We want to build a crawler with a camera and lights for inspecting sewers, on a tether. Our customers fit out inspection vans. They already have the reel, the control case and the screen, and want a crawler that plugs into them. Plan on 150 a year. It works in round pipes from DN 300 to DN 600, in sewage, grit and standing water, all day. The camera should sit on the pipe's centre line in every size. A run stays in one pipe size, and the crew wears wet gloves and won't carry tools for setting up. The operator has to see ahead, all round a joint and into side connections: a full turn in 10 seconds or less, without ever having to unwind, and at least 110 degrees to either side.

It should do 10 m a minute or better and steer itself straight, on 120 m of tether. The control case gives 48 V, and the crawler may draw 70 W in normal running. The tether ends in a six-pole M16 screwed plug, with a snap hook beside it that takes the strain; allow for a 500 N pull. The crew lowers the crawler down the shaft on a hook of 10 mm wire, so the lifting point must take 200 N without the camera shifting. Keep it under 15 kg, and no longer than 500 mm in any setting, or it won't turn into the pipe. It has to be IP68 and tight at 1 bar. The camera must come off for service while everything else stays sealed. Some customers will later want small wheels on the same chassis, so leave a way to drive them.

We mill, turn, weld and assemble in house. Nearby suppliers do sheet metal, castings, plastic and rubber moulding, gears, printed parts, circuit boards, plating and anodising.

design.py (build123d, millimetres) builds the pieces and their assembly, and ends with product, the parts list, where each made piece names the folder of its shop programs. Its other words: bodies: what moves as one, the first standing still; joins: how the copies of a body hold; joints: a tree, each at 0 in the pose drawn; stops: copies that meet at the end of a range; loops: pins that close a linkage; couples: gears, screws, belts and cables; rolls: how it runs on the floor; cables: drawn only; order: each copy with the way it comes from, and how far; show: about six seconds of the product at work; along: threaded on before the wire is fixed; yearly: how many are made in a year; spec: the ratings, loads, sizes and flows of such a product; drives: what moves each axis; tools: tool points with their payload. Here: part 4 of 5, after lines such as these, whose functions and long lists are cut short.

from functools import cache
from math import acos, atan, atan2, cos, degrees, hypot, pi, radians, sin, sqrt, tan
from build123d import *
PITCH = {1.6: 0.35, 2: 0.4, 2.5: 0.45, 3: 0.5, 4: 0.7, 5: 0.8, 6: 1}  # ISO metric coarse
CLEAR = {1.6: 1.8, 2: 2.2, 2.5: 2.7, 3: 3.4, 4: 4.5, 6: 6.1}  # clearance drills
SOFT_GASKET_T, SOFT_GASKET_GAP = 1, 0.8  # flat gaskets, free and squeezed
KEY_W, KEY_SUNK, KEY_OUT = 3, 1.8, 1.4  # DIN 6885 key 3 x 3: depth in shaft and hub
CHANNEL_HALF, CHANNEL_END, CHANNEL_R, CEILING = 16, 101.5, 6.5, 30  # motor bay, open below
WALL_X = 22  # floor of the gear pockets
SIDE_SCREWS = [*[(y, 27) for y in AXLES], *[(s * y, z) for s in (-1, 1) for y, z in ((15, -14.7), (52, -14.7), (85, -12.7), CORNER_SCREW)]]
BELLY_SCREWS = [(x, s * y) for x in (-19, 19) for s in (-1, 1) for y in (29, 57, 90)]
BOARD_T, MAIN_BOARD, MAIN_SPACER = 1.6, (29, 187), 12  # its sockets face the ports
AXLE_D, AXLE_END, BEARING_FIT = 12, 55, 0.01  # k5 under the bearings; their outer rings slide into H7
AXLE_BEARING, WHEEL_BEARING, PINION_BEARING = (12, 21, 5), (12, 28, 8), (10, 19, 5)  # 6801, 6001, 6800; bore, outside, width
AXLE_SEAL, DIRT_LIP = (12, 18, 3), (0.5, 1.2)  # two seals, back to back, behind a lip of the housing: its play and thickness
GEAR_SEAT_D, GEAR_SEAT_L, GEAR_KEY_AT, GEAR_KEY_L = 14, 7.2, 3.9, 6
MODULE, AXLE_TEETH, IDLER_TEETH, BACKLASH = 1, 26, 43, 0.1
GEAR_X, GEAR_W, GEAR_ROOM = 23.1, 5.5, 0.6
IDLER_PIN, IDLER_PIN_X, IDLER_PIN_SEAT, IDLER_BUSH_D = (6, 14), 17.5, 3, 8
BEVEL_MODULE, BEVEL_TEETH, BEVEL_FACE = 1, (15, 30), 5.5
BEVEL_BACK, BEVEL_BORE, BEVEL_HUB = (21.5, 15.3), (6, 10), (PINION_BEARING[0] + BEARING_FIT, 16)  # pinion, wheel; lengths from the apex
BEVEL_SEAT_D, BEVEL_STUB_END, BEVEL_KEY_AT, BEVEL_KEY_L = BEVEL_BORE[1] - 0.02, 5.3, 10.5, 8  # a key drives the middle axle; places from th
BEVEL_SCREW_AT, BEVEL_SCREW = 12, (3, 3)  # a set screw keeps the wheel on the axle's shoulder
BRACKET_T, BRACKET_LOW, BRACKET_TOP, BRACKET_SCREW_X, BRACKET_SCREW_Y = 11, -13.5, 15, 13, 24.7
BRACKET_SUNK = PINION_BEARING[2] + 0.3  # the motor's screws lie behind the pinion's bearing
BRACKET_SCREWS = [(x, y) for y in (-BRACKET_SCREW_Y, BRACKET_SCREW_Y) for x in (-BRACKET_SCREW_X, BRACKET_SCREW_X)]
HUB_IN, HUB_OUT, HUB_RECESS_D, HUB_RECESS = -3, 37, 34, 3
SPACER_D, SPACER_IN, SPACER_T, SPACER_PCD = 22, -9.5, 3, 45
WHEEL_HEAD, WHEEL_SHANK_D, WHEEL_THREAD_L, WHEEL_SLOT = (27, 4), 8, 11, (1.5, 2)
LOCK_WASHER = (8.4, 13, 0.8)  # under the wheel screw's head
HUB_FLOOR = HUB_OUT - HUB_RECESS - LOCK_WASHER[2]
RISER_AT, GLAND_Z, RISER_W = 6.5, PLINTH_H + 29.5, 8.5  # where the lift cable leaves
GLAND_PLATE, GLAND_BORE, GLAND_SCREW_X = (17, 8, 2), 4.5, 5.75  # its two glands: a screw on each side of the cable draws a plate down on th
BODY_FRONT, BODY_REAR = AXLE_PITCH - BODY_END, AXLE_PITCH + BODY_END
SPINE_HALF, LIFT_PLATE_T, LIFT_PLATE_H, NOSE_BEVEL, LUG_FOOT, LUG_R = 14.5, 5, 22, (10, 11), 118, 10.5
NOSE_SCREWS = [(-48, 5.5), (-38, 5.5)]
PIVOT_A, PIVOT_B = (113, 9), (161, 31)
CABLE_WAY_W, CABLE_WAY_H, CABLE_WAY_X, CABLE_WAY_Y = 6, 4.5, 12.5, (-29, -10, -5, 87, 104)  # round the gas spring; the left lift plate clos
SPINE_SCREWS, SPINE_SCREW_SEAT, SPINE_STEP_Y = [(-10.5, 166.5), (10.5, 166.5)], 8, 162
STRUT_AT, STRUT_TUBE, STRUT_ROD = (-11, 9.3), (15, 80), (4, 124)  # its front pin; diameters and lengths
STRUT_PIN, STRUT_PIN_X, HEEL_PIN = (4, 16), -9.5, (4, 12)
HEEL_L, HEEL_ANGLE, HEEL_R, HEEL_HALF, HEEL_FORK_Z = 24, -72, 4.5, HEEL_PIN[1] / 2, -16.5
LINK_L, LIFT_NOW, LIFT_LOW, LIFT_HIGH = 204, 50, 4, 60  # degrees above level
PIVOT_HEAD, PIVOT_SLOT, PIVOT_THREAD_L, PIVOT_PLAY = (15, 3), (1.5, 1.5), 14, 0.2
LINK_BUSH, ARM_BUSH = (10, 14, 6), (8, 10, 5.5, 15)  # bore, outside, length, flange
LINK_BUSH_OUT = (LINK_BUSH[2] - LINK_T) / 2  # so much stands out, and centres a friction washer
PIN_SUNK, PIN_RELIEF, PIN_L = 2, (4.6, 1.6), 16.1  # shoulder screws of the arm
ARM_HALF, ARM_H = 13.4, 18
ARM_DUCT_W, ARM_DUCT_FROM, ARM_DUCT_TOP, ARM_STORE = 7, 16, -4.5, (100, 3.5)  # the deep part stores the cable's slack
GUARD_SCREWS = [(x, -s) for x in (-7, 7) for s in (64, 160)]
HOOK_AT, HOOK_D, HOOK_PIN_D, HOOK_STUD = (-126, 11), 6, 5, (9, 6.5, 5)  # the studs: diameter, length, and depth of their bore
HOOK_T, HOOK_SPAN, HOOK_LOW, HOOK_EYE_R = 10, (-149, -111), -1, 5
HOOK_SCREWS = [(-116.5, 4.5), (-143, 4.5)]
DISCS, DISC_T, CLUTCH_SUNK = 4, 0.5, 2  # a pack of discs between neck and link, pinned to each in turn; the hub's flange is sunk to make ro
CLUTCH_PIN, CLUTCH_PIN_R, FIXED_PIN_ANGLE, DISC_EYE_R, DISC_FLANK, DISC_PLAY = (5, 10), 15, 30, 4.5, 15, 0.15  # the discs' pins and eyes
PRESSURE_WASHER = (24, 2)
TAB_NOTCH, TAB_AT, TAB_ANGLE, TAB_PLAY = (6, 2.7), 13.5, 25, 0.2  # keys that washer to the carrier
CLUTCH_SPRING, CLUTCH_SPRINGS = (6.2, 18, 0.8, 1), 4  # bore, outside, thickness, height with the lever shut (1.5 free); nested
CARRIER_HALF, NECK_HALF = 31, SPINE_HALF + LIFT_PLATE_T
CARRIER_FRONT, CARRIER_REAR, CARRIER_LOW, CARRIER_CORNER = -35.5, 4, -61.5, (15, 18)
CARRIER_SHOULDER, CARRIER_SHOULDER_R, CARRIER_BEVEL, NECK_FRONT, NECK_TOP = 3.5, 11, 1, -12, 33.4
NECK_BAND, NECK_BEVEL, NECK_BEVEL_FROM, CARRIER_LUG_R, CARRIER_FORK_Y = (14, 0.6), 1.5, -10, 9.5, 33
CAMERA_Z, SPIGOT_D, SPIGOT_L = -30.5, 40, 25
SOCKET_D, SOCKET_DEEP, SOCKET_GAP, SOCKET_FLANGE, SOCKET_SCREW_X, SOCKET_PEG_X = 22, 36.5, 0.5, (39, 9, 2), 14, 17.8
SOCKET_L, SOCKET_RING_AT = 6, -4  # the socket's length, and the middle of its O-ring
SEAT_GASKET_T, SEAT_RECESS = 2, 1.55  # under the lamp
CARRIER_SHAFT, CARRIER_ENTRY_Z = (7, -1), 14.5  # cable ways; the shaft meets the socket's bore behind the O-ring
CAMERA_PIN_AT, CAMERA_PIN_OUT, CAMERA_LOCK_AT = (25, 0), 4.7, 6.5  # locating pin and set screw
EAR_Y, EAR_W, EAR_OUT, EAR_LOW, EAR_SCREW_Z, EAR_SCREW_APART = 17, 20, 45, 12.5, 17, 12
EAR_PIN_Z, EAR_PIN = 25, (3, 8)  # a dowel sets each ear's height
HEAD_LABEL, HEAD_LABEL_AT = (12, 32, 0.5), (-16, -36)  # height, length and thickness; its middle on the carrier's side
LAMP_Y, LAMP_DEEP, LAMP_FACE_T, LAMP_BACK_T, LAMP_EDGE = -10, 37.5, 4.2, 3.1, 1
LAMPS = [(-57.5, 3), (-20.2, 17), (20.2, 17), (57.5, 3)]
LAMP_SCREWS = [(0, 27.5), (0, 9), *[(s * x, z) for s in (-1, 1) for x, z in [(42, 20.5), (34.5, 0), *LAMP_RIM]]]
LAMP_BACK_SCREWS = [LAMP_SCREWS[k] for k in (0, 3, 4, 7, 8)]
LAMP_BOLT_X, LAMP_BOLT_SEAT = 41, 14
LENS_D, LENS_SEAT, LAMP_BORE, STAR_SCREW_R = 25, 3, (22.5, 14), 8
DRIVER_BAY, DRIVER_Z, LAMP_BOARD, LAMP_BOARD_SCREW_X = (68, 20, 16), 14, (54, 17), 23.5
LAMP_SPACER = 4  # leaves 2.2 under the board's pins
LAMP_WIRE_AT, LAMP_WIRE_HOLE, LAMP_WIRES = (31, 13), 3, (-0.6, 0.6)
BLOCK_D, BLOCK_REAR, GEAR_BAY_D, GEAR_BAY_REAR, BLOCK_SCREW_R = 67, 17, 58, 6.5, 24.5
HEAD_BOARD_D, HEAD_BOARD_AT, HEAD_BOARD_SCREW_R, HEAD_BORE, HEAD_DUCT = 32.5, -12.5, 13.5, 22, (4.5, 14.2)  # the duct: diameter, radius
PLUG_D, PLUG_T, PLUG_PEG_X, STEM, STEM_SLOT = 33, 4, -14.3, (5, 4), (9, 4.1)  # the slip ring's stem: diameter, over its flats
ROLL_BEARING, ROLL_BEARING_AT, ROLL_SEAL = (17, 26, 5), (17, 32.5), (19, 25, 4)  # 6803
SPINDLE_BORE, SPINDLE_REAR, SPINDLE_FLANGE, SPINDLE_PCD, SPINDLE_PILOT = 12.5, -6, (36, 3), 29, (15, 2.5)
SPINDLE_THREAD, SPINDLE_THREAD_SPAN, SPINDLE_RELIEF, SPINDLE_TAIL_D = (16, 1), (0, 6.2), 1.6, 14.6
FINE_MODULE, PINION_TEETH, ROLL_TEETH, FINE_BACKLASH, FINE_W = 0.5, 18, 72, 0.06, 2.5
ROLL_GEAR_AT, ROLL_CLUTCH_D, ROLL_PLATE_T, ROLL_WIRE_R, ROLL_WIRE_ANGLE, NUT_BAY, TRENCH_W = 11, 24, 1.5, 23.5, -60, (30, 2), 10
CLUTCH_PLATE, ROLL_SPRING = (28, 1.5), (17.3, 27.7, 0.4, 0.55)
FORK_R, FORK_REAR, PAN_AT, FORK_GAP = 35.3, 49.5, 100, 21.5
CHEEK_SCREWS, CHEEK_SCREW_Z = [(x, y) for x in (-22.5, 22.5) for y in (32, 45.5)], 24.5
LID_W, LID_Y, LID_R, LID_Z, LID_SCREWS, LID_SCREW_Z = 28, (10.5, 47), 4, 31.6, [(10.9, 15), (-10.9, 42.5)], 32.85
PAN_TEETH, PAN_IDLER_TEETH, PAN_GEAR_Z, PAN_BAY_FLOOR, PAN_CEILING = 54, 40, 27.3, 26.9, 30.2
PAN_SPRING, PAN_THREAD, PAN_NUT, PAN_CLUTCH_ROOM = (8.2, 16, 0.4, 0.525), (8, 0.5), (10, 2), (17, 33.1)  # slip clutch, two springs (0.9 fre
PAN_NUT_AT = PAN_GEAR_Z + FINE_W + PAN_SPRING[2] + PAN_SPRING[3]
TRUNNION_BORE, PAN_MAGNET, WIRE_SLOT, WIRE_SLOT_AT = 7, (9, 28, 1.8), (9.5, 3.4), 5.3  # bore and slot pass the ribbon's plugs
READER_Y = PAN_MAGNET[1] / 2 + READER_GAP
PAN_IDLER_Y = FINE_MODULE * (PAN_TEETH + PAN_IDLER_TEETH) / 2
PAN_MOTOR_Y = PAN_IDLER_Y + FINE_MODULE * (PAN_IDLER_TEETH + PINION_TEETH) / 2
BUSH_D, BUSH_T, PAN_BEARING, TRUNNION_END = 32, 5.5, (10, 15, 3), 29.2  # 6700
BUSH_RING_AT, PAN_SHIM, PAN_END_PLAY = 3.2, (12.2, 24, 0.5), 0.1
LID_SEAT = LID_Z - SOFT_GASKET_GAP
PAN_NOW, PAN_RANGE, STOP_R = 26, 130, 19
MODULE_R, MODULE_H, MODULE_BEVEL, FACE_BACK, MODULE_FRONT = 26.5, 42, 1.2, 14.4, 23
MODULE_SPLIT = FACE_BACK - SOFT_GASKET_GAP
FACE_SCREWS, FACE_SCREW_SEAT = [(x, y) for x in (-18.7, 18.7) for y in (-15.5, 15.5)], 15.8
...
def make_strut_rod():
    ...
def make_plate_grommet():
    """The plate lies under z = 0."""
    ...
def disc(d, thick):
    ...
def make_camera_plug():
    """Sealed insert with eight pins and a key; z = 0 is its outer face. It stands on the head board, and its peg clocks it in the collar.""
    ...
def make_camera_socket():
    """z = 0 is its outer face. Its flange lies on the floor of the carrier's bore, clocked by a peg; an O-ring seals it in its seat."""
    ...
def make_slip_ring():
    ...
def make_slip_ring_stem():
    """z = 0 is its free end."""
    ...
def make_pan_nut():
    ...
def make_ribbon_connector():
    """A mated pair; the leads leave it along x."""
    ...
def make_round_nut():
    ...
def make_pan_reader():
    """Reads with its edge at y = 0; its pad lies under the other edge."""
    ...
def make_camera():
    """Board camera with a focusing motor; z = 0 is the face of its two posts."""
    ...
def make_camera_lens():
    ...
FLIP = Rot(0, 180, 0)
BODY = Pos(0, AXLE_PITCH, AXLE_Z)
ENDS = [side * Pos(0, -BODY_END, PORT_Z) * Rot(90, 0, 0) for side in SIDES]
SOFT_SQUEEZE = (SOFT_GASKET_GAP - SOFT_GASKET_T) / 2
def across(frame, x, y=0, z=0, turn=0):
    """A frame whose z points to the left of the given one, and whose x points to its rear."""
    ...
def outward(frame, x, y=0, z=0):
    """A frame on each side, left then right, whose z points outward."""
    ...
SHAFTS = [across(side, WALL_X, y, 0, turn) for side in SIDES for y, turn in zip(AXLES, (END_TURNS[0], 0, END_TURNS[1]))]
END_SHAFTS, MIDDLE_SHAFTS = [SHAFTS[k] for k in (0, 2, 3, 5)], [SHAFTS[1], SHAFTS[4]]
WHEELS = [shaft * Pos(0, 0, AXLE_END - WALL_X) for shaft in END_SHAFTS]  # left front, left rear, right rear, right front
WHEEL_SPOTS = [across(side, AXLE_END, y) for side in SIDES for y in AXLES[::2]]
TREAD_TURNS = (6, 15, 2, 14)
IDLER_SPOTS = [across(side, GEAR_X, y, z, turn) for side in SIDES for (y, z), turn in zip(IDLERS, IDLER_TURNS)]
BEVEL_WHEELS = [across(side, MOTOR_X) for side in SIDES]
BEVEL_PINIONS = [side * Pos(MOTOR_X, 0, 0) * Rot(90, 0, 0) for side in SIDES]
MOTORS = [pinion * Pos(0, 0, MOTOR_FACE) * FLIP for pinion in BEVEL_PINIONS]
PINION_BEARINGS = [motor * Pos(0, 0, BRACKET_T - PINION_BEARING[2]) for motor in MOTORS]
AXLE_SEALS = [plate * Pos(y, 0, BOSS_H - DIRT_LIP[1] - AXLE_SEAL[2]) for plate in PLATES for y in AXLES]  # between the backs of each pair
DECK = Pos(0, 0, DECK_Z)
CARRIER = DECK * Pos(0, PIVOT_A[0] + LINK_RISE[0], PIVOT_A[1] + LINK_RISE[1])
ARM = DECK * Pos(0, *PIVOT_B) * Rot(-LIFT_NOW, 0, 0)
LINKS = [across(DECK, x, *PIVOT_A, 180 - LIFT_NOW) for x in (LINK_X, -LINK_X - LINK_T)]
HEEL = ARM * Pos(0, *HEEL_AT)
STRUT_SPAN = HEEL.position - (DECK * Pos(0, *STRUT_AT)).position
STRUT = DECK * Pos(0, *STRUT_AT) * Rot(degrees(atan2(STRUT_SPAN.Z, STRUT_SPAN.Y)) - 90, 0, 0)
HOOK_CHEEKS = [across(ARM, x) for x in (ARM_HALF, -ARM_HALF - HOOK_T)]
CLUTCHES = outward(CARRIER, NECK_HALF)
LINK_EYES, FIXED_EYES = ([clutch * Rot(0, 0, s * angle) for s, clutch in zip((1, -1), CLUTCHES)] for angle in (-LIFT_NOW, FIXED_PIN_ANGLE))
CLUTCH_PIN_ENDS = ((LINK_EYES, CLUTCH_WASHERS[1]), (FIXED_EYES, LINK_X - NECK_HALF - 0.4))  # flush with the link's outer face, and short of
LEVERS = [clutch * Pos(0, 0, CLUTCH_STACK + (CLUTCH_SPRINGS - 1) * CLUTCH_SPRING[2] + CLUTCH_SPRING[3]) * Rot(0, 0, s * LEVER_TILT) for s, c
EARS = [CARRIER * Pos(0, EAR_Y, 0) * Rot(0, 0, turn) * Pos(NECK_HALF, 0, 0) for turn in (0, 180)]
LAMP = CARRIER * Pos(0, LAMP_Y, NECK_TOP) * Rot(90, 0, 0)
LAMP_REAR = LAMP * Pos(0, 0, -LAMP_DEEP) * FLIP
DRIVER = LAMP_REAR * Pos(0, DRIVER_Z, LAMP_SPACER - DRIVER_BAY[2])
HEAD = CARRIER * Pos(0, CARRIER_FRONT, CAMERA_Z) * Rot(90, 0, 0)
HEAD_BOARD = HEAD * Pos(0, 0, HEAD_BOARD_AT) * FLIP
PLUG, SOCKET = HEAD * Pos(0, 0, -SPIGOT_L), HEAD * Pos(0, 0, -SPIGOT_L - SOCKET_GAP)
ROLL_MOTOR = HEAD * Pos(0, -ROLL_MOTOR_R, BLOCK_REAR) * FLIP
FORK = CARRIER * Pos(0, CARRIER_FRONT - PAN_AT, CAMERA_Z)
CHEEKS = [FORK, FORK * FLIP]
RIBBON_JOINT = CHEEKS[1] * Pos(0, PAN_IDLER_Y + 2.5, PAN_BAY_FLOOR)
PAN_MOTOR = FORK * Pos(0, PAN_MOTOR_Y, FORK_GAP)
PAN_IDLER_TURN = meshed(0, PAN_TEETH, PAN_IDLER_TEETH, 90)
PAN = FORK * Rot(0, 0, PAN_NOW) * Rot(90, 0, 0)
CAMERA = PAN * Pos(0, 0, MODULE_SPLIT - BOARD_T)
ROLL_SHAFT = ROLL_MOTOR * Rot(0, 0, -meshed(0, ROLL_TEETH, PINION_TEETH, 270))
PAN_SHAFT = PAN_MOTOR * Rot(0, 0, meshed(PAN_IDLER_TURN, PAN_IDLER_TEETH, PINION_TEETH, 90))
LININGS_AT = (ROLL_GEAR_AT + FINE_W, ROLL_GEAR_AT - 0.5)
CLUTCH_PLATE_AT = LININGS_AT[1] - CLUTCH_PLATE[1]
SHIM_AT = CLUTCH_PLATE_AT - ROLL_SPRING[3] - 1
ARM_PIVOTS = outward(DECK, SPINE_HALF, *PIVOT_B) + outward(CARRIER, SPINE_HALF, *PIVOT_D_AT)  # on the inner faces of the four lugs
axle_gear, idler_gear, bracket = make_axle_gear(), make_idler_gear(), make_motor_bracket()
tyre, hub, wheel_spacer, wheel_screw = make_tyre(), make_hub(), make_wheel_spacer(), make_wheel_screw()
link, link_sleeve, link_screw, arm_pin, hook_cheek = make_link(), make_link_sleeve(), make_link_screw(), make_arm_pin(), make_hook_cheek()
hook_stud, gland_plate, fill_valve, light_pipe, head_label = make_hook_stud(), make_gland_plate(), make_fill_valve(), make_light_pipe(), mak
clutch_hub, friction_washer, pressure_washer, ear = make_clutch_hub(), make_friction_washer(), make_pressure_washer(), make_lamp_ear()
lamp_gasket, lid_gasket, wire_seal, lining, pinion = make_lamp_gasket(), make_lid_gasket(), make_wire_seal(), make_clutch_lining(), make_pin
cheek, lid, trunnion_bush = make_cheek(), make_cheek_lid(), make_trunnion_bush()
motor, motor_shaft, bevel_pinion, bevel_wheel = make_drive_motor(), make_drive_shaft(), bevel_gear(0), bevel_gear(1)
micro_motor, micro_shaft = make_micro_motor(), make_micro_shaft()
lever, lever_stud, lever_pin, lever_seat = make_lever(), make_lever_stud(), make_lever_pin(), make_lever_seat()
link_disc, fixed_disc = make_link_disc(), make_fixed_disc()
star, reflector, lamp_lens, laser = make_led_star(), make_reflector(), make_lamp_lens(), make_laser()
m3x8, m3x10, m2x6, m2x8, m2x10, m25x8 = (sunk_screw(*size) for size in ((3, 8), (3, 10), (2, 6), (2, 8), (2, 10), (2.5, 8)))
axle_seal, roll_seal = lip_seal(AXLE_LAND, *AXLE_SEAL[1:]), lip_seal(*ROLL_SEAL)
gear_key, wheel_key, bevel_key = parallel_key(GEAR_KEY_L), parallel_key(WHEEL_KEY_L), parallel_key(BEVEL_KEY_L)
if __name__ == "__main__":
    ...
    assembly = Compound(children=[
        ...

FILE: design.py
        *[shaft * Pos(0, 0, GEAR_SEAT_L) * inner_ring(*WHEEL_BEARING) for shaft in SHAFTS],  # Wheel bearing inner
        *[shaft * Pos(0, 0, GEAR_SEAT_L) * outer_ring(*WHEEL_BEARING) for shaft in SHAFTS],  # Wheel bearing outer
        *[spot * turn * axle_seal for turn in (Pos(), FLIP) for spot in AXLE_SEALS],  # Axle seal
        *[spot * idler_gear for spot in IDLER_SPOTS],  # Idler gear
        *[spot * FLIP * flanged_bush(IDLER_PIN[0], IDLER_BUSH_D, 6, 12) for spot in IDLER_SPOTS],  # Idler bush
        *[spot * Pos(0, 0, IDLER_PIN_X - GEAR_X) * dowel(*IDLER_PIN) for spot in IDLER_SPOTS],  # Idler pin
        *[spot * bevel_wheel for spot in BEVEL_WHEELS],  # Bevel wheel
        *[spot * Pos(BEVEL_BORE[1] / 2 - KEY_SUNK, 0, BEVEL_KEY_AT) * bevel_key for spot in BEVEL_WHEELS],  # Bevel wheel key
        *[spot * Pos(0, -BEVEL_SEAT_D / 2 - BEVEL_SCREW[1], BEVEL_SCREW_AT) * Rot(90, 0, 0) * set_screw(*BEVEL_SCREW) for spot in BEVEL_WHEELS],  # Bevel wheel screw
        *[spot * bevel_pinion for spot in BEVEL_PINIONS],  # Bevel pinion
        *[spot * inner_ring(*PINION_BEARING) for spot in PINION_BEARINGS],  # Pinion bearing inner
        *[spot * outer_ring(*PINION_BEARING) for spot in PINION_BEARINGS],  # Pinion bearing outer
        *[spot * motor for spot in MOTORS],  # Drive motor
        *[spot * motor_shaft for spot in MOTORS],  # Drive motor shaft
        *[spot * bracket for spot in MOTORS],  # Motor bracket
        *[spot * Pos(x, y, BRACKET_T - BRACKET_SUNK) * m3x10 for spot in MOTORS for x, y in MOTOR_SCREWS],  # Motor screw
        *[BODY * Pos(x, y, BRACKET_LOW) * FLIP * cap_screw(3, 35) for x, y in BRACKET_SCREWS],  # Bracket screw

        *[wheel * hub for wheel in WHEELS],  # Hub
        *[spot * Rot(0, 0, turn) * tyre for spot, turn in zip(WHEEL_SPOTS, TREAD_TURNS)],  # Tyre
        *[wheel * wheel_spacer for wheel in WHEELS],  # Wheel spacer
        *[wheel * Pos(x, y, HUB_IN - SPACER_T) * FLIP * m3x10 for wheel in WHEELS for x, y in SPACER_SCREWS],  # Spacer screw
        *[spot * Pos(0, 0, HUB_FLOOR) * plain_ring(*LOCK_WASHER) for spot in WHEEL_SPOTS],  # Wheel washer
        *[spot * Rot(0, 0, -25) * wheel_screw for spot in WHEEL_SPOTS],  # Wheel screw

        DECK * make_plinth(),  # Plinth-1
        DECK * make_spine(),  # Spine-1
        *[DECK * Pos(x, y, SPINE_SCREW_SEAT) * cap_screw(4, 50) for x, y in SPINE_SCREWS],  # Spine screw
        STRUT * make_strut_tube(),  # Gas spring tube-1
        STRUT * Pos(0, 0, STRUT_SPAN.length) * FLIP * make_strut_rod(),  # Gas spring rod-1
        across(DECK, STRUT_PIN_X, *STRUT_AT) * dowel(*STRUT_PIN),  # Gas spring pin-1
        across(HEEL, -HEEL_HALF) * dowel(*HEEL_PIN),  # Heel pin-1
        across(DECK, SPINE_HALF) * make_left_lift_plate(),  # Left lift plate-1
        across(DECK, -SPINE_HALF) * make_right_lift_plate(),  # Right lift plate-1
        *[spot * raised_screw(10) for y, z in NOSE_SCREWS for spot in outward(DECK, NECK_HALF, y, z)],  # Nose screw
        *[spot * link_sleeve for spot in outward(DECK, NECK_HALF, *PIVOT_A)],  # Link sleeve
        *[spot * Rot(0, 0, 15) * link_screw for spot in outward(DECK, NECK_HALF, *PIVOT_A)],  # Link screw
        *[spot * link for spot in LINKS],  # Link
        *[spot * Pos(x, 0, -LINK_BUSH_OUT) * plain_ring(*LINK_BUSH, 0.2) for x in (0, LINK_L) for spot in LINKS],  # Link bush
        ARM * make_arm(),  # Arm-1
        *[spot * FLIP * flanged_bush(*ARM_BUSH) for spot in ARM_PIVOTS],  # Arm bush
        *[spot * Pos(0, 0, LIFT_PLATE_T + PIVOT_PLAY) * Rot(0, 0, 25) * arm_pin for spot in ARM_PIVOTS],  # Arm pin
        ARM * make_arm_cover(),  # Arm cover-1
        *[ARM * Pos(x, y, -GUARD_UNDER) * FLIP * m2x8 for x, y in GUARD_SCREWS],  # Arm cover screw
        *[spot * hook_cheek for spot in HOOK_CHEEKS],  # Hook cheek
        across(ARM, 0, *HOOK_AT) * make_hook_bar(),  # Hook bar-1
        *[spot * hook_stud for spot in outward(ARM, ARM_HALF + HOOK_T, *HOOK_AT)],  # Hook stud
        *[spot * raised_screw(16) for y, z in HOOK_SCREWS for spot in outward(ARM, ARM_HALF + HOOK_T, y, z)],  # Hook screw
        CARRIER * make_carrier(),  # Carrier-1
        *[spot * head_label for spot in outward(CARRIER, CARRIER_HALF, *HEAD_LABEL_AT)],  # Head label
        *[spot * clutch_hub for spot in CLUTCHES],  # Clutch hub
        *[spot * Pos(0, 0, CLUTCH_FLANGE + k * DISC_T) * link_disc for k in range(0, DISCS, 2) for spot in LINK_EYES],  # Link disc
        *[spot * Pos(0, 0, CLUTCH_FLANGE + k * DISC_T) * fixed_disc for k in range(1, DISCS, 2) for spot in FIXED_EYES],  # Fixed disc
        *[spot * Pos(0, CLUTCH_PIN_R, top - CLUTCH_PIN[1]) * dowel(*CLUTCH_PIN) for spots, top in CLUTCH_PIN_ENDS for spot in spots],  # Clutch pin
        *[spot * Pos(0, 0, z) * friction_washer for z in CLUTCH_WASHERS for spot in CLUTCHES],  # Friction washer
        *[spot * Pos(0, 0, CLUTCH_STACK - PRESSURE_WASHER[1]) * Rot(0, 0, s * TAB_ANGLE) * pressure_washer for s, spot in zip((1, -1), CLUTCHES)],  # Pressure washer
        *[spot * Pos(0, 0, CLUTCH_STACK + k * CLUTCH_SPRING[2]) * disc_spring(*CLUTCH_SPRING) for k in range(CLUTCH_SPRINGS) for spot in CLUTCHES],  # Lift disc spring
        *[spot * lever_seat for spot in LEVERS],  # Lever seat
        *[spot * lever_stud for spot in LEVERS],  # Lever stud
        *[spot * lever_pin for spot in LEVERS],  # Lever pin
        *[spot * lever for spot in LEVERS],  # Lever

        *[spot * ear for spot in EARS],  # Lamp ear
        *[spot * Pos(14, k * EAR_SCREW_APART / 2, EAR_SCREW_Z) * Rot(0, 90, 0) * cap_screw(3, 20) for spot in EARS for k in (-1, 1)],  # Ear screw
        *[spot * Pos(-EAR_PIN[1] / 2, 0, EAR_PIN_Z) * Rot(0, 90, 0) * dowel(*EAR_PIN) for spot in EARS],  # Ear pin
        CARRIER * Pos(0, 0, NECK_TOP - (SEAT_RECESS + SEAT_GASKET_T) / 2) * make_seat_gasket(),  # Seat gasket-1
        LAMP * make_lamp_housing(),  # Lamp housing-1
        *[LAMP * Pos(x, LAMP_BOLT_SEAT, LAMP_Y - EAR_Y) * Rot(-90, 0, 0) * cap_screw(4, 30) for x in (-LAMP_BOLT_X, LAMP_BOLT_X)],  # Lamp bolt
        *[LAMP * Pos(x, y, -LAMP_BORE[1]) * star for x, y in LAMPS],  # LED star
        *[LAMP * Pos(x, y, BOARD_T - LAMP_BORE[1]) * cap_screw(2, 5) for x, y in STAR_SCREWS],  # Star screw
        *[LAMP * Pos(x, y, -LENS_SEAT) * reflector for x, y in LAMPS],  # Reflector
        *[LAMP * Pos(x, y, 1 - LENS_SEAT) * lamp_lens for x, y in LAMPS],  # Lamp lens
        *[spot * Pos(0, 0, SOFT_SQUEEZE) * lamp_gasket for spot in (LAMP, LAMP_REAR)],  # Lamp gasket
        LAMP * Pos(0, 0, SOFT_GASKET_GAP) * make_lamp_face(),  # Lamp face-1
        *[LAMP * Pos(x, y, SOFT_GASKET_GAP + LAMP_FACE_T) * m2x10 for x, y in LAMP_SCREWS],  # Lamp face screw
        LAMP_REAR * Pos(0, 0, SOFT_GASKET_GAP) * make_lamp_back(),  # Lamp back-1
        *[LAMP_REAR * Pos(x, y, SOFT_GASKET_GAP + LAMP_BACK_T) * m2x8 for x, y in LAMP_BACK_SCREWS],  # Lamp back screw
        *[LAMP * Pos(s * LAMP_WIRE_AT[0], LAMP_WIRE_AT[1], DRIVER_BAY[2] - LAMP_DEEP) * wire_seal for s in (-1, 1)],  # Wire seal
        DRIVER * make_lamp_board(),  # Lamp board-1
        *[DRIVER * Pos(s * LAMP_BOARD_SCREW_X, 0, -LAMP_SPACER) * plain_ring(CLEAR[2], 4, LAMP_SPACER) for s in (-1, 1)],  # Lamp board spacer
        *[DRIVER * Pos(s * LAMP_BOARD_SCREW_X, 0, BOARD_T) * cap_screw(2, 10) for s in (-1, 1)],  # Lamp board screw

        SOCKET * make_camera_socket(),  # Camera socket-1
        SOCKET * Pos(0, 0, SOCKET_RING_AT) * o_ring(19, 1.5),  # Socket O-ring-1
        *[SOCKET * Pos(s * SOCKET_SCREW_X, 0, 0) * m2x6 for s in (-1, 1)],  # Socket screw
        CARRIER * Pos(0, CARRIER_FRONT + CAMERA_LOCK_AT, CAMERA_Z - LOCK_GROOVE[1] / 2 - 12) * FLIP * set_screw(5, 12),  # Camera lock screw-1
        HEAD * make_collar(),  # Collar-1
        HEAD * Pos(*CAMERA_PIN_AT, -CAMERA_PIN_OUT) * dowel(3, 8),  # Camera pin-1
        HEAD * Pos(0, 0, SPIGOT_RING_AT) * o_ring(37, 1.5),  # Spigot O-ring-1
        PLUG * make_camera_plug(),  # Camera plug-1
        PLUG * Pos(0, 0, PLUG_T / 2) * o_ring(30, 1.5),  # Plug O-ring-1
        HEAD_BOARD * make_head_board(),  # Head board-1
        *[PLUG * Pos(x, y, -0.3) * plain_ring(CLEAR[2], 5, 0.3) for x, y in HEAD_BOARD_SCREWS],  # Head board washer
        *[PLUG * Pos(x, y, -0.3) * FLIP * pan_screw(2, 16) for x, y in HEAD_BOARD_SCREWS],  # Head board screw
        HEAD * make_bearing_block(),  # Bearing block-1
        HEAD * Pos(0, 0, BLOCK_RING_AT) * o_ring(64, 1.5),  # Block O-ring-1
        *[HEAD * Pos(x, y, 3.3) * plain_ring(3.2, 7, 0.5) for x, y in BLOCK_SCREWS],  # Sealing washer
        *[HEAD * Pos(x, y, 3.3) * FLIP * cap_screw(3, 20) for x, y in BLOCK_SCREWS],  # Block screw
        *[HEAD * Pos(0, 0, z) * inner_ring(*ROLL_BEARING) for z in ROLL_BEARING_AT],  # Roll bearing inner
        *[HEAD * Pos(0, 0, z) * outer_ring(*ROLL_BEARING) for z in ROLL_BEARING_AT],  # Roll bearing outer
        HEAD * Pos(0, 0, ROLL_BEARING_AT[0] + ROLL_BEARING[2]) * make_bearing_spacer(),  # Bearing spacer-1
        *[HEAD * Pos(0, 0, BLOCK_RECESS - DIRT_LIP[1] - ROLL_SEAL[2]) * turn * roll_seal for turn in (Pos(), FLIP)],  # Roll seal
        *[HEAD * Pos(x, y, BLOCK_REAR - ROLL_PLATE_T - 0.3) * dowel(*ROLL_PLATE_PIN) for x, y in ROLL_PLATE_PINS],  # Motor plate pin
        HEAD * Pos(0, 0, BLOCK_REAR - ROLL_PLATE_T) * make_motor_plate(),  # Motor plate-1
        *[HEAD * Pos(x, y, BLOCK_REAR - ROLL_PLATE_T) * FLIP * pan_screw(2, 6) for x, y in ROLL_PLATE_SCREWS],  # Motor plate screw
        HEAD * Pos(*ROLL_WIRE_AT, BLOCK_REAR) * make_plate_grommet(),  # Plate grommet-1
        ROLL_MOTOR * micro_motor,  # Roll motor-1
        ROLL_SHAFT * micro_shaft,  # Roll motor shaft-1
        *[ROLL_MOTOR * Pos(s * N20_SCREW_X, 0, ROLL_PLATE_T) * pan_screw(1.6, 3) for s in (-1, 1)],  # Roll motor screw
        ROLL_SHAFT * Pos(0, 0, BLOCK_REAR - ROLL_GEAR_AT - FINE_W) * pinion,  # Pinion-1
        HEAD * make_spindle(),  # Spindle-1
        *[HEAD * Pos(x, y, FORK_AT - SPINDLE_FLANGE[1]) * FLIP * m25x8 for x, y in SPINDLE_SCREWS],  # Spindle screw
        HEAD * Pos(0, 0, FORK_AT + 0.4 * FORK_RING[1]) * o_ring(*FORK_RING),  # Spindle O-ring-1
        HEAD * Pos(0, 0, THRUST_RING_AT) * make_thrust_ring(),  # Thrust ring-1
        *[HEAD * Pos(0, 0, z) * lining for z in LININGS_AT],  # Clutch lining
        HEAD * Pos(0, 0, ROLL_GEAR_AT) * make_roll_gear(),  # Roll gear-1
        HEAD * Pos(0, 0, CLUTCH_PLATE_AT) * make_clutch_plate(),  # Clutch plate-1
        HEAD * Pos(0, 0, CLUTCH_PLATE_AT) * FLIP * disc_spring(*ROLL_SPRING),  # Roll disc spring-1
        HEAD * Pos(0, 0, SHIM_AT) * plain_ring(ROLL_BEARING[0] + 0.1, ROLL_CLUTCH_D, 1),  # Clutch shim-1
        HEAD * Pos(0, 0, SHIM_AT - 4) * make_round_nut(),  # Clutch nut-1
        HEAD * Pos(0, 0, SPINDLE_REAR) * make_slip_ring(),  # Slip ring-1
        HEAD * Pos(0, 0, HEAD_BOARD_AT - BOARD_T - 0.5) * make_slip_ring_stem(),  # Slip ring stem-1
        HEAD * Pos(0, 0, SPINDLE_REAR - 2) * plain_ring(6, 14.5, 2),  # Roll magnet-1

        FORK * make_fork_base(),  # Fork base-1
        *[spot * cheek for spot in CHEEKS],  # Cheek
        *[spot * Pos(0, PAN_MOTOR_Y, FORK_GAP - 0.4 * CHEEK_RING[1]) * o_ring(*CHEEK_RING) for spot in CHEEKS],  # Cheek O-ring
        *[spot * Pos(x, y, CHEEK_SCREW_Z) * m25x8 for spot in CHEEKS for x, y in CHEEK_SCREWS],  # Cheek screw
        *[spot * Pos(0, 0, LID_SEAT + SOFT_SQUEEZE) * lid_gasket for spot in CHEEKS],  # Lid gasket
        *[spot * lid for spot in CHEEKS],  # Cheek lid
        *[spot * Pos(x, y, LID_SCREW_Z) * m2x6 for spot in CHEEKS for x, y in LID_SCREWS],  # Lid screw
        CHEEKS[0] * Pos(0, PAN_IDLER_Y, PAN_BAY_FLOOR - 3.2) * dowel(3, 6),  # Pan idler pin-1
        RIBBON_JOINT * make_ribbon_connector(),  # Ribbon connector-1
        *[spot * Pos(0, 0, FORK_GAP) * trunnion_bush for spot in CHEEKS],  # Trunnion bush
        *[spot * Pos(0, 0, FORK_GAP + BUSH_RING_AT) * o_ring(29, 1.5) for spot in CHEEKS],  # Bush O-ring
        *[spot * Pos(0, 0, MODULE_H / 2) * plain_ring(*PAN_SHIM) for spot in CHEEKS],  # Pan shim
        *[spot * Pos(0, 0, FORK_GAP + 0.8) * o_ring(9.5, 1.5) for spot in CHEEKS],  # Trunnion O-ring
        *[spot * Pos(0, 0, FORK_GAP + BUSH_T - PAN_BEARING[2]) * inner_ring(*PAN_BEARING) for spot in CHEEKS],  # Pan bearing inner
        *[spot * Pos(0, 0, FORK_GAP + BUSH_T - PAN_BEARING[2]) * outer_ring(*PAN_BEARING) for spot in CHEEKS],  # Pan bearing outer
        CHEEKS[0] * make_drive_trunnion(),  # Drive trunnion-1
        CHEEKS[1] * make_trunnion(),  # Trunnion-1
        PAN_MOTOR * micro_motor,  # Pan motor-1
        PAN_SHAFT * micro_shaft,  # Pan motor shaft-1
        *[PAN_MOTOR * Pos(s * N20_SCREW_X, 0, 3.6) * cap_screw(1.6, 5) for s in (-1, 1)],  # Pan motor screw
        PAN_SHAFT * Pos(0, 0, PAN_GEAR_Z - FORK_GAP) * pinion,  # Pinion-2
        FORK * Pos(0, PAN_IDLER_Y, PAN_GEAR_Z) * Rot(0, 0, PAN_IDLER_TURN) * make_pan_idler(),  # Pan idler-1
        FORK * Pos(0, 0, PAN_GEAR_Z) * make_pan_gear(),  # Pan gear-1
        *[FORK * Pos(0, 0, PAN_GEAR_Z + FINE_W + z) * disc_spring(*PAN_SPRING) for z in (0, PAN_SPRING[2])],  # Pan disc spring
        FORK * Pos(0, 0, PAN_NUT_AT) * make_pan_nut(),  # Pan clutch nut-1
        CHEEKS[1] * Pos(0, 0, PAN_GEAR_Z) * plain_ring(*PAN_MAGNET),  # Pan magnet-1
        CHEEKS[1] * Pos(0, READER_Y, PAN_BAY_FLOOR) * make_pan_reader(),  # Pan reader-1

        PAN * make_pan_housing(),  # Pan housing-1
        PAN * Pos(0, 0, (MODULE_SPLIT + FACE_BACK - SOFT_GASKET_T) / 2) * make_face_gasket(),  # Face gasket-1
        PAN * make_pan_face(),  # Pan face-1
        *[PAN * Pos(x, y, FACE_SCREW_SEAT) * cap_screw(1.6, 6) for x, y in FACE_SCREWS],  # Face screw

        PAN * Pos(0, 0, WINDOW_SEAT) * disc(*WINDOW),  # Sapphire window-1
        PAN * Pos(0, 0, WINDOW_SEAT + WINDOW[1]) * make_bezel(),  # Bezel-1
        *[PAN * Pos(x, y, MODULE_FRONT - LED_WINDOW[1] - 0.3) * light_pipe for x, y in LEDS],  # LED window
        *[PAN * Pos(x, y, FACE_BACK) * laser for x, y in LASERS],  # Laser
        PAN * Pos(0, 4.3 - MODULE_H / 2, STOP_R) * Rot(90, 0, 0) * dowel(2, 6),  # Stop pin-1
        CAMERA * make_led_board(),  # LED board-1
        CAMERA * make_camera(),  # Camera-1
        CAMERA * make_camera_lens(),  # Camera lens-1
        *[CAMERA * Pos(x, y, -CAMERA_POST) * FLIP * cap_screw(1.6, 10) for x, y in CAMERA_SCREWS],  # Camera screw
    ])


# ---- The product
def at(frame, x=0, y=0, z=0):
    return [round(v, 3) for v in (frame * Pos(x, y, z)).position]


def way(frame, x=0, y=0, z=1):
    return [round(v, 5) for v in ((frame * Pos(x, y, z)).position - frame.position).normalized()]


def copies(name, *numbers):
    return [f"{name}-{k}" for k in numbers]


def several(name, count, first=1):
    return copies(name, *range(first, first + count))


def thread(male, d, z0, z1, x=0, y=0, pitch=None):
    return {"male": male, "d": d, "pitch": pitch or PITCH[d], "from": [x, y, z0], "to": [x, y, z1]}


def made(name, material, finish, **more):
    return {name: {"folder": name.lower().replace(" ", "_"), "material": material, "finish": finish, **more}}


def bought(name, what, finish=None, material=None, grams=None, **more):
    given = {"finish": finish, "material": material, "grams": grams}
    return {name: {"bought": what, **{k: v for k, v in given.items() if v}, **more}}


def screws(what, *names):
    return {name: {"bought": what, "finish": "stainless steel"} for name in names}


def hard_pin(name, d, length):
    return bought(name, f"hardened dowel pin {d} m6 x {length}, steel, ISO 8734", "ground steel", "hardened steel, 60 HRC", round(0.0062 * d * d * length, 2))


def stainless_pin(name, d, length):
    return bought(name, f"ISO2338 {d}x{length}", "stainless steel", "stainless steel 316")


def hinge(name, on, frame, axis, **more):
    return {"name": name, "type": "hinge", "on": on, "moves": more.pop("moves", name), "at": at(frame), "axis": axis, **more}


def put(names, direction=None, travel=30, **more):
    step = {"put": [names] if isinstance(names, str) else names, **more}
    return {**step, "from": direction, "travel": travel} if direction else step


def group(name, *steps):
    return {"group": name, "steps": list(steps)}


def bearing(name, k):
    return [f"{name} inner-{k}", f"{name} outer-{k}"]


def point(body, frame, spot, heading):
    return [body, at(frame, *spot), way(frame, *heading)]


def lamp_lead(side, y):
    """From the lamp board through the wire seal of one wing."""
    through = [point("carrier", LAMP, (side * LAMP_WIRE_AT[0], LAMP_WIRE_AT[1] + y, z), UP) for z in (-25, -14.8)]
    return [point("carrier", DRIVER, (-side * 19, y, 3), (-side, 0, 0.5)), *through]


def roll_lead(k, *end):
    """From the head board by the collar's duct and trench, through the motor plate's grommet, to a terminal of the rotation motor."""
    x, y = ROLL_WIRE_AT[0] + 0.45 * k, ROLL_WIRE_AT[1] + 0.25 * k
    duct, trench, outward_way = (HEAD_DUCT_AT[0] + 0.45 * k, HEAD_DUCT_AT[1] + 0.25 * k), polar(19, ROLL_WIRE_ANGLE), (*polar(1, ROLL_WIRE_ANGLE), 0)
    spots = [((9 + 0.5 * k, -7, HEAD_BOARD_AT - BOARD_T - 1.5), FRONT), ((*duct, HEAD_BOARD_AT), UP), ((*duct, 0), UP), ((trench[0] + 0.45 * k, trench[1] + 0.25 * k, 4), outward_way),
             ((x, y, 9), UP), ((x, y, 38), UP), *end]
    return [point("carrier", HEAD, *spot) for spot in spots]


def slip_ring_lead(x):
    """From the slip ring down the pan motor's bore, and through the lower cheek's slot."""
    slot = PAN_MOTOR_Y - WIRE_SLOT_AT
    return [point("fork", HEAD, (x, -2, SPINDLE_REAR + 20), UP), point("fork", FORK, (x, FORK_REAR - 3, -5), (0, -1, -0.3)), *[point("fork", FORK, (x, slot, z), DOWN) for z in (-18, -26.5)]]


ALUMINIUM, STAINLESS, SHEET, BRASS, RUBBER = "aluminium 6061-T6", "stainless steel 303", "stainless steel 304", "brass C360", "rubber NBR"
CLEAR_ANODISED, BLACK_ANODISED, BRUSHED = "aluminium", "black anodised", "stainless steel"
DRIVE_MOTOR = "planetary gear motor 26 mm, 24 V 20 W, 139:1, 60 rpm, 1.9 N m, 1 A"  # 20 mN m at 8300 rpm, gearbox 70 %
ROLL_MOTOR_NAME, PAN_MOTOR_NAME = "micro metal gear motor N20, 6 V, 30 rpm", "micro metal gear motor N20, 6 V, 15 rpm"
LEVER_NAME, SLIP_RING_NAME = "adjustable eccentric clamping lever M6, 1.2 mm throw, 4 kN, with slotted stud, locking patch and seat", "capsule slip ring 12.5 x 20, 12 ways, 2 A"
STRUT_NAME = "traction gas spring with eyes 4/15, stroke 25, length 155 drawn in, 180 N, stainless"  # 221 N drawn out
CAMERA_NAME = "colour board camera with motor focus, 12 V 1.5 W"
MICRO_THREADS = [thread(False, 1.6, 0, -1.5, x) for x in (-N20_SCREW_X, N20_SCREW_X)]
X, Y, Z = [1, 0, 0], [0, 1, 0], [0, 0, 1]
LEFT, RIGHT, FRONT, REAR, ABOVE, BELOW = X, [-1, 0, 0], [0, -1, 0], Y, Z, [0, 0, -1]
OUT = (LEFT, RIGHT)
AXLE_BODIES = ("left drive", "left middle", "left rear", "right rear", "right middle", "right drive")  # in the order of SHAFTS
AXLE_COPIES = ("Axle-1", "Middle axle-1", "Axle-2", "Axle-3", "Middle axle-2", "Axle-4")
WHEEL_AXLES, IDLER_BODIES = (0, 2, 3, 5), ("left front idler", "left rear idler", "right rear idler", "right front idler")
MOTOR_BODIES, SIDE_NAMES = ("left motor", "right motor"), ("left", "right")
TRAINS = ((0, 0, 1, 1, 2), (5, 3, 4, 2, 3))  # axle, idler, axle, idler, axle, from the front

running_bodies = {name: [AXLE_COPIES[k], f"Axle gear-{k + 1}", f"Gear key-{k + 1}", f"Axle bearing inner-{k + 1}", f"Wheel bearing inner-{k + 1}"] for k, name in enumerate(AXLE_BODIES)}
for w, k in enumerate(WHEEL_AXLES, 1):
    running_bodies[AXLE_BODIES[k]] += [f"{name}-{w}" for name in ("Hub", "Tyre", "Wheel spacer", "Wheel screw", "Wheel washer", "Wheel key")] + several("Spacer screw", 4, 4 * w - 3)
for s, k in enumerate((1, 4), 1):
    running_bodies[AXLE_BODIES[k]] += [f"Bevel wheel-{s}", f"Bevel wheel key-{s}", f"Bevel wheel screw-{s}"]
    running_bodies[MOTOR_BODIES[s - 1]] = [f"Drive motor shaft-{s}", f"Bevel pinion-{s}", f"Pinion bearing inner-{s}"]
running_bodies |= {name: [f"Idler gear-{k}", f"Idler bush-{k}"] for k, name in enumerate(IDLER_BODIES, 1)}

train_couples = []
for s, (a, i, b, j, c) in enumerate(TRAINS):
    for axle_in, idler, axle_out in ((a, i, b), (b, j, c)):
        train_couples += [
            {"follows": IDLER_BODIES[idler], "drive": AXLE_BODIES[axle_in], "ratio": -AXLE_TEETH / IDLER_TEETH, "between": [f"Idler gear-{idler + 1}", f"Axle gear-{axle_in + 1}"]},
            {"follows": AXLE_BODIES[axle_out], "drive": IDLER_BODIES[idler], "ratio": -IDLER_TEETH / AXLE_TEETH, "between": [f"Axle gear-{axle_out + 1}", f"Idler gear-{idler + 1}"]}]
    train_couples.append({"follows": MOTOR_BODIES[s], "drive": AXLE_BODIES[b], "ratio": BEVEL_TEETH[1] / BEVEL_TEETH[0], "between": [f"Bevel pinion-{s + 1}", f"Bevel wheel-{s + 1}"]})

body_steps = [put("Body-1"), put(several("Main board spacer", 5), BELOW, 60), put("Main board-1", BELOW, 60), put(several("Main board screw", 5), BELOW, 60)]
for k in (1, 2, 3, 4):
    body_steps += [put(f"Idler pin-{k}", OUT[k > 2]), group(f"idler {k}", put(f"Idler gear-{k}"), put(f"Idler bush-{k}", OUT[k <= 2])), put(f"@idler {k}", OUT[k > 2])]
for k, shaft in enumerate(SHAFTS, 1):  # each bearing is pressed on by its inner ring, on the bench
    bevel_keys = [put(f"Bevel wheel key-{s}", way(shaft, 1, 0, 0), 10) for s, middle in enumerate(MIDDLE_SHAFTS, 1) if middle is shaft]
    body_steps += [group(f"axle {k}", put(AXLE_COPIES[k - 1]), put(f"Gear key-{k}", way(shaft, 1, 0, 0), 10), put(f"Axle gear-{k}", way(shaft), 40),
                         put(bearing("Wheel bearing", k), way(shaft), 40), put(bearing("Axle bearing", k), way(shaft, 0, 0, -1)), *bevel_keys),
                   put(f"@axle {k}", way(shaft), 30)]
for s in (1, 2):
    body_steps += [put(f"Bevel wheel-{s}", path=[[(-10.5, 10.5)[s - 1], 0, 0], [0, 0, -40]]), put(f"Bevel wheel screw-{s}", BELOW, 35)]
body_steps += [put("Duct plug-1", LEFT)]
for s, out in enumerate(OUT):  # grease keeps the cord in its groove; a fitting sleeve on each end axle leads the seals over its keyway
    body_steps += [put(f"Side seal-{s + 1}", out, 40),
                   group(f"side plate {s + 1}", put(f"Side plate-{s + 1}"), *[put(several("Axle seal", 3, 3 * s + first), OUT[1 - s]) for first in (1, 7)]),
                   put(f"@side plate {s + 1}", out, 40), put(several("Side screw", len(SIDE_SCREWS), len(SIDE_SCREWS) * s + 1), out),
                   put(several("Plug washer", 2, 2 * s + 1), out), put(several("Grease plug", 2, 2 * s + 1), out)]
for s, spot in enumerate(MOTORS, 1):  # a motor goes in and comes out from below, with the gear trains shut
    body_steps += [group(f"motor {s}", put([f"Drive motor-{s}", f"Drive motor shaft-{s}"]), put(f"Motor bracket-{s}", way(spot)), put(several("Motor screw", 4, 4 * s - 3), way(spot)),
                         group(f"pinion {s}", put(f"Bevel pinion-{s}"), put(bearing("Pinion bearing", s), way(spot, 0, 0, -1))), put(f"@pinion {s}", way(spot))),
                   put(f"@motor {s}", path=[[0, (-4.6, 4.6)[s - 1], 0], [0, 0, -45]]), put(several("Bracket screw", 2, 2 * s - 1), BELOW, 45)]
body_steps += [  # all four leads are plugged in through the two ports
    put("Belly gasket-1", BELOW), put("Belly plate-1", BELOW), put(several("Belly screw", len(BELLY_SCREWS)), BELOW), put("Fill valve-1", ABOVE),
    group("rear cover", put("Rear cover-1"), put("Cover O-ring-2", FRONT), put("Tether socket-1", REAR)), put("@rear cover", REAR),
    put(several("Long cover screw", 2, 3) + several("Cover screw", 2, 3), REAR),
    group("front cover", put("Front cover-1"), put("Cover O-ring-1", REAR), put("Cable seal-1", ABOVE), put("Gland plate-1", ABOVE)), put("@front cover", FRONT),
    put(several("Long cover screw", 2) + several("Cover screw", 2), FRONT), put(several("Gland plate screw", 2), ABOVE)]  # the gland is drawn down with the cable in it

lift_steps = [
    put("Plinth-1", ABOVE),
    group("spine", put("Spine-1"), put(["Gas spring tube-1", "Gas spring rod-1"], BELOW), put("Gas spring pin-1", RIGHT)), put("@spine", ABOVE), put(several("Spine screw", 2), ABOVE, 60),
    group("arm", put("Arm-1"), put("Arm cover-1", way(ARM, 0, 0, -1)), put(several("Arm cover screw", 4), way(ARM, 0, 0, -1)),
          group("hook", put("Hook bar-1"), put("Hook cheek-1", LEFT), put("Hook cheek-2", RIGHT), put("Hook stud-1", LEFT), put("Hook stud-2", RIGHT)), put("@hook", way(ARM)),
          put(copies("Hook screw", 1, 3), LEFT), put(copies("Hook screw", 2, 4), RIGHT)),
    put("@arm", way(ARM), 40), put("Heel pin-1", LEFT),
    group("left plate", put("Left lift plate-1"), put("Arm bush-1", RIGHT)), put("@left plate", LEFT),
    group("right plate", put("Right lift plate-1"), put("Arm bush-2", LEFT)), put("@right plate", RIGHT),
    put(copies("Nose screw", 1, 3), LEFT), put(copies("Nose screw", 2, 4), RIGHT),
    put("Arm pin-1", LEFT), put("Arm pin-2", RIGHT),  # with the arm raised to 64 degrees, where the gas spring is drawn in and slack
    group("carrier", put("Carrier-1"), put("Arm bush-3", RIGHT, 8), put("Arm bush-4", LEFT, 8), put("Clutch hub-1", LEFT), put("Clutch hub-2", RIGHT),
          put("Cable seal-2", REAR, 40), put("Gland plate-2", REAR, 40), put(several("Gland plate screw", 2, 3), REAR, 40),  # the cable is threaded first, and the fork is still open
          group("socket", put("Camera socket-1"), put("Socket O-ring-1", REAR)), put("@socket", FRONT, 40), put(several("Socket screw", 2), FRONT, 40),
          put("Clutch pin-3", LEFT), put("Clutch pin-4", RIGHT), put("Ear pin-1", LEFT), put("Ear pin-2", RIGHT), put("Head label-1", LEFT), put("Head label-2", RIGHT),
          put("Lamp ear-1", LEFT), put(copies("Ear screw", 1, 2), LEFT, 40), put("Lamp ear-2", RIGHT), put(copies("Ear screw", 3, 4), RIGHT, 40)),
    put("@carrier", FRONT, 40), put("Arm pin-3", LEFT), put("Arm pin-4", RIGHT)]
for s, out in enumerate(OUT, 1):
    lift_steps += [*[put(f"{name} disc-{s + k}", out) for k in range(0, DISCS, 2) for name in ("Link", "Fixed")], put(f"Friction washer-{s}", out), put(f"Link sleeve-{s}", out),
                   group(f"link {s}", put(f"Link-{s}"), put(copies("Link bush", s, s + 2), out), put(f"Clutch pin-{s}", out)), put(f"@link {s}", out), put(f"Link screw-{s}", out),
                   put(f"Friction washer-{s + 2}", out), put(f"Pressure washer-{s}", out), *[put(f"Lift disc spring-{s + 2 * k}", out) for k in range(CLUTCH_SPRINGS)],
                   put([f"Lever seat-{s}", f"Lever stud-{s}", f"Lever pin-{s}", f"Lever-{s}"], out)]

lamp_steps = [
    group("light bar", put("Lamp housing-1"), put(several("LED star", 4), FRONT), put(several("Star screw", 8), FRONT), put(several("Reflector", 4), FRONT), put(several("Lamp lens", 4), FRONT),
          put("Lamp gasket-1", FRONT), put("Lamp face-1", FRONT), put(several("Lamp face screw", 10), FRONT),
          put(several("Wire seal", 2), REAR), put(several("Lamp board spacer", 2), REAR), put("Lamp board-1", REAR), put(several("Lamp board screw", 2), REAR)),
    put("Seat gasket-1", ABOVE), put("@light bar", ABOVE), put(several("Lamp bolt", 2), ABOVE, 60),  # the lead comes up through the slot, and is plugged in from behind
    put("Lamp gasket-2", REAR), put("Lamp back-1", REAR), put(several("Lamp back screw", 5), REAR)]

AHEAD, BEHIND = way(PAN), way(PAN, 0, 0, -1)
head_steps = [
    group("camera head",
          group("pan module", put("Pan housing-1"), put("Drive trunnion-1", ABOVE), put("Trunnion-1", BELOW),
                group("upper bush", put("Trunnion bush-1"), put(bearing("Pan bearing", 1), ABOVE), put("Trunnion O-ring-1", BELOW), put("Bush O-ring-1", ABOVE)),
                put("Pan shim-1", ABOVE), put("@upper bush", ABOVE), put("Pan gear-1", ABOVE), put("Pan disc spring-1", ABOVE), put("Pan disc spring-2", ABOVE), put("Pan clutch nut-1", ABOVE),
                group("lower bush", put("Trunnion bush-2"), put(bearing("Pan bearing", 2), BELOW), put("Trunnion O-ring-2", ABOVE), put("Bush O-ring-2", BELOW)),
                put("Pan shim-2", BELOW), put("@lower bush", BELOW), put("Pan magnet-1", BELOW),  # the ribbon's plug now goes in through the trunnion, to the LED board
                group("face", put("Pan face-1"), put("Sapphire window-1", AHEAD), put("Bezel-1", AHEAD), put(several("LED window", 4), AHEAD), put(several("Laser", 2), BEHIND),
                      put("Stop pin-1", BELOW), put("Face gasket-1", BEHIND), put("LED board-1", BEHIND), put(["Camera-1", "Camera lens-1"], BEHIND), put(several("Camera screw", 2), BEHIND, 40)),
                put("@face", AHEAD, 40), put(several("Face screw", 4), AHEAD)),
          put("Fork base-1"), put("Spindle O-ring-1", REAR), put("Spindle-1", REAR), put(several("Spindle screw", 4), REAR, 70),
          put(["Slip ring-1", "Slip ring stem-1"], REAR),  # its leads are drawn out of the open motor bore: up to the motor, down through the cheek's slot
          put("Cheek O-ring-2", BELOW), group("lower cheek", put("Cheek-2"), put("Pan reader-1", BELOW)), put("@lower cheek", BELOW), put(several("Cheek screw", 4, 5), BELOW),
          put("@pan module", ABOVE, 70), put("Cheek O-ring-1", ABOVE),
          group("upper cheek", put("Cheek-1"), put("Pan idler pin-1", ABOVE), put(["Pan motor-1", "Pan motor shaft-1"], BELOW), put(several("Pan motor screw", 2), ABOVE), put("Pinion-2", ABOVE)),
          put("@upper cheek", ABOVE, 40), put(several("Cheek screw", 4), ABOVE), put("Pan idler-1", ABOVE), put("Ribbon connector-1", BELOW),
          put("Lid gasket-1", ABOVE), put("Cheek lid-1", ABOVE), put(several("Lid screw", 2), ABOVE), put("Lid gasket-2", BELOW), put("Cheek lid-2", BELOW), put(several("Lid screw", 2, 3), BELOW),
          group("bearing block", put("Bearing block-1"), put("Roll seal-1", REAR, 40), put("Roll seal-2", REAR, 40), put("Block O-ring-1", FRONT), put(several("Motor plate pin", 2), REAR)),
          put("@bearing block", REAR, 80),  # a nut on the spindle's thread now draws each inner ring on through a sleeve, and the thrust ring after them
          put(bearing("Roll bearing", 2), REAR, 60), put("Bearing spacer-1", REAR, 50), put(bearing("Roll bearing", 1), REAR, 40), put("Thrust ring-1", REAR, 40),
          group("roll motor", put("Motor plate-1"), put("Plate grommet-1", REAR), put(["Roll motor-1", "Roll motor shaft-1"], FRONT), put(several("Roll motor screw", 2), REAR), put("Pinion-1", REAR)),
          put("@roll motor", REAR, 60), put(several("Motor plate screw", len(ROLL_PLATE_SCREWS)), REAR),
          put("Clutch lining-1", REAR, 40), put("Roll gear-1", REAR, 40), put("Clutch lining-2", REAR), put("Clutch plate-1", REAR),
          put("Roll disc spring-1", REAR), put("Clutch shim-1", REAR), put("Clutch nut-1", REAR), put("Roll magnet-1", REAR),
          group("collar", put("Collar-1"), put("Camera pin-1", REAR), put("Spigot O-ring-1", REAR), put("Fill valve-2", REAR)), put("@collar", REAR, 80),
          put(several("Sealing washer", 3), REAR), put(several("Block screw", 3), REAR, 50), put("Head board-1", REAR),
          group("plug", put("Camera plug-1"), put("Plug O-ring-1", FRONT)), put("@plug", REAR), put(several("Head board washer", 2), REAR), put(several("Head board screw", 2), REAR)),
    put("@camera head", FRONT, 40), put("Camera lock screw-1", BELOW)]

wheel_steps = []  # each tyre is moulded on its hub, not pushed on
for w, wheel in enumerate(WHEELS, 1):
    wheel_steps += [put(f"Wheel key-{w}", way(wheel, 1, 0, 0), 8),
                    group(f"wheel {w}", put(f"Hub-{w}"), put(f"Tyre-{w}", way(wheel), 60), put(f"Wheel spacer-{w}", way(wheel, 0, 0, -1)), put(several("Spacer screw", 4, 4 * w - 3), way(wheel, 0, 0, -1))),
                    put(f"@wheel {w}", way(wheel)), put(f"Wheel washer-{w}", way(wheel)), put(f"Wheel screw-{w}", way(wheel), 60)]

POLES = ((1, "red plastic"), (-1, "black plastic"))
MAIN_SOCKET_Z = CEILING - MAIN_SPACER + 2.4
JACKET_END = point("body", ENDS[0], (0, 0, RISER_AT - 12), UP)
LIFT_CABLE = [
    JACKET_END, point("body", ENDS[0], (0, 12, RISER_AT), Y), point("body", ENDS[0], (0, GLAND_Z + GLAND_PLATE[2], RISER_AT), Y),
    point("body", DECK, (0, BODY_FRONT - RISER_AT + 12.5, 16), Y), point("body", DECK, (CABLE_WAY_X / 2, sum(CABLE_WAY_Y[:2]) / 2, 9.5), (0.7, 0.9, -0.9)),
    *[point("body", DECK, (x, y, CABLE_WAY_H / 2), Y) for x, y in ((CABLE_WAY_X - 0.3, CABLE_WAY_Y[2] + 1), (CABLE_WAY_X - 0.3, CABLE_WAY_Y[3] - 3), (1.5, CABLE_WAY_Y[4] + 4), (1.7, 116))],
    point("body", DECK, (4.3, 127, 7.5), (0.05, 0.6, 0.8)), point("body", DECK, (2.9, 130, 17), (-0.35, 0, 1)),
    point("arm", ARM, (0, -44, -3), FRONT), point("arm", ARM, (0, 10 - ARM_STORE[0], -6.75), FRONT), point("arm", ARM, (0, 20 - LINK_L, -6.75), FRONT),
    point("carrier", CARRIER, (0, CARRIER_FORK_Y + GLAND_PLATE[2], CARRIER_ENTRY_Z), FRONT), point("carrier", CARRIER, (0, CARRIER_SHAFT[1] + 13, CARRIER_ENTRY_Z), FRONT),
    point("carrier", CARRIER, (-1, CARRIER_SHAFT[1] - 0.8, CARRIER_ENTRY_Z - 13), DOWN), point("carrier", CARRIER, (-1, CARRIER_SHAFT[1], CAMERA_Z + 4), DOWN)]

product = {
    "name": "Sewer inspection crawler with camera lift",
    "yearly": 150,
    "pieces": {
        **made("Body", BRASS, "nickel"), **made("Side plate", BRASS, "nickel"),
        **made("Belly plate", SHEET, BRUSHED), **made("Belly gasket", RUBBER, "black rubber"),
        **made("Front cover", STAINLESS, BRUSHED), **made("Rear cover", STAINLESS, BRUSHED), **made("Main board", "FR4", "green plastic"),
        **made("Gland plate", SHEET, BRUSHED),
        **made("Axle", STAINLESS, BRUSHED, threads=[thread(False, 6, AXLE_END - WALL_X, AXLE_END - WALL_X - WHEEL_THREAD_L - 2)]), **made("Middle axle", STAINLESS, BRUSHED),
        **made("Axle gear", "alloy steel 42CrMo4", "blackened steel"), **made("Idler gear", "alloy steel 42CrMo4", "blackened steel"), **made("Motor bracket", ALUMINIUM, CLEAR_ANODISED),
        **made("Hub", ALUMINIUM, CLEAR_ANODISED), **made("Tyre", "rubber NR", "black rubber"), **made("Wheel spacer", STAINLESS, BRUSHED),
        **made("Wheel screw", STAINLESS, BRUSHED, threads=[thread(True, 6, 1.5, -WHEEL_THREAD_L)]),
        **made("Plinth", ALUMINIUM, BLACK_ANODISED), **made("Spine", ALUMINIUM, BLACK_ANODISED), **made("Left lift plate", SHEET, BRUSHED), **made("Right lift plate", SHEET, BRUSHED),
        **made("Link", SHEET, BRUSHED), **made("Link sleeve", STAINLESS, BRUSHED),
        **made("Link screw", STAINLESS, BRUSHED, threads=[thread(True, 6, -2.5, -PIVOT_THREAD_L)]),
        **made("Arm pin", STAINLESS, BRUSHED, threads=[thread(True, 6, -PIN_SHOULDER - PIN_RELIEF[1], -PIN_L)]),
        **made("Arm", ALUMINIUM, BLACK_ANODISED), **made("Arm cover", "acetal (POM)", "black plastic"),
        **made("Hook cheek", SHEET, BRUSHED), **made("Hook bar", STAINLESS, BRUSHED), **made("Hook stud", STAINLESS, BRUSHED), **made("Carrier", ALUMINIUM, CLEAR_ANODISED),
        **made("Clutch hub", STAINLESS, BRUSHED), **made("Friction washer", "phenolic laminate", "dark grey plastic"), **made("Pressure washer", SHEET, BRUSHED),
        **made("Link disc", "phosphor bronze", "bronze"), **made("Fixed disc", "stainless spring steel 301", BRUSHED),
        **made("Lamp ear", ALUMINIUM, CLEAR_ANODISED), **made("Seat gasket", "silicone", "light grey rubber"), **made("Lamp housing", ALUMINIUM, CLEAR_ANODISED),
        **made("Lamp gasket", "silicone", "light grey rubber"), **made("Lamp face", ALUMINIUM, CLEAR_ANODISED), **made("Lamp back", ALUMINIUM, CLEAR_ANODISED), **made("Lamp board", "FR4", "green plastic"),
        **made("Collar", ALUMINIUM, CLEAR_ANODISED), **made("Head board", "FR4", "green plastic"), **made("Bearing block", ALUMINIUM, CLEAR_ANODISED),
        **made("Bearing spacer", ALUMINIUM, CLEAR_ANODISED), **made("Motor plate", SHEET, BRUSHED), **made("Pinion", BRASS, "brass"),
        **made("Spindle", STAINLESS, BRUSHED, threads=[thread(True, SPINDLE_THREAD[0], *SPINDLE_THREAD_SPAN, pitch=SPINDLE_THREAD[1])]),
        **made("Thrust ring", STAINLESS, BRUSHED), **made("Clutch lining", "phenolic laminate", "dark grey plastic"), **made("Clutch plate", SHEET, BRUSHED), **made("Roll gear", BRASS, "brass"),
        **made("Fork base", ALUMINIUM, CLEAR_ANODISED), **made("Cheek", ALUMINIUM, CLEAR_ANODISED), **made("Cheek lid", ALUMINIUM, CLEAR_ANODISED), **made("Lid gasket", "silicone", "light grey rubber"),
        **made("Trunnion bush", ALUMINIUM, CLEAR_ANODISED), **made("Trunnion", STAINLESS, BRUSHED), **made("Pan idler", BRASS, "brass"), **made("Pan gear", BRASS, "brass"),
        **made("Drive trunnion", STAINLESS, BRUSHED, threads=[thread(True, PAN_THREAD[0], *PAN_THREAD_SPAN, pitch=PAN_THREAD[1])]),
        **made("Pan housing", ALUMINIUM, BLACK_ANODISED), **made("Face gasket", "silicone", "black rubber"), **made("Pan face", ALUMINIUM, BLACK_ANODISED),
        **made("Bezel", STAINLESS, BRUSHED), **made("LED board", "FR4", "white plastic"),

        **screws("ISO10642 M3x10", "Side screw", "Motor screw", "Spacer screw"), **screws("ISO10642 M3x8", "Belly screw"),
        **screws("ISO4762 M3x35", "Bracket screw"), **screws("ISO10642 M2.5x8", "Spindle screw", "Cheek screw"), **screws("ISO10642 M2x10", "Lamp face screw"),
        **screws("ISO10642 M2x8", "Arm cover screw", "Lamp back screw"), **screws("ISO10642 M2x6", "Lid screw", "Socket screw"), **screws("ISO7380 M3x4", "Grease plug"),
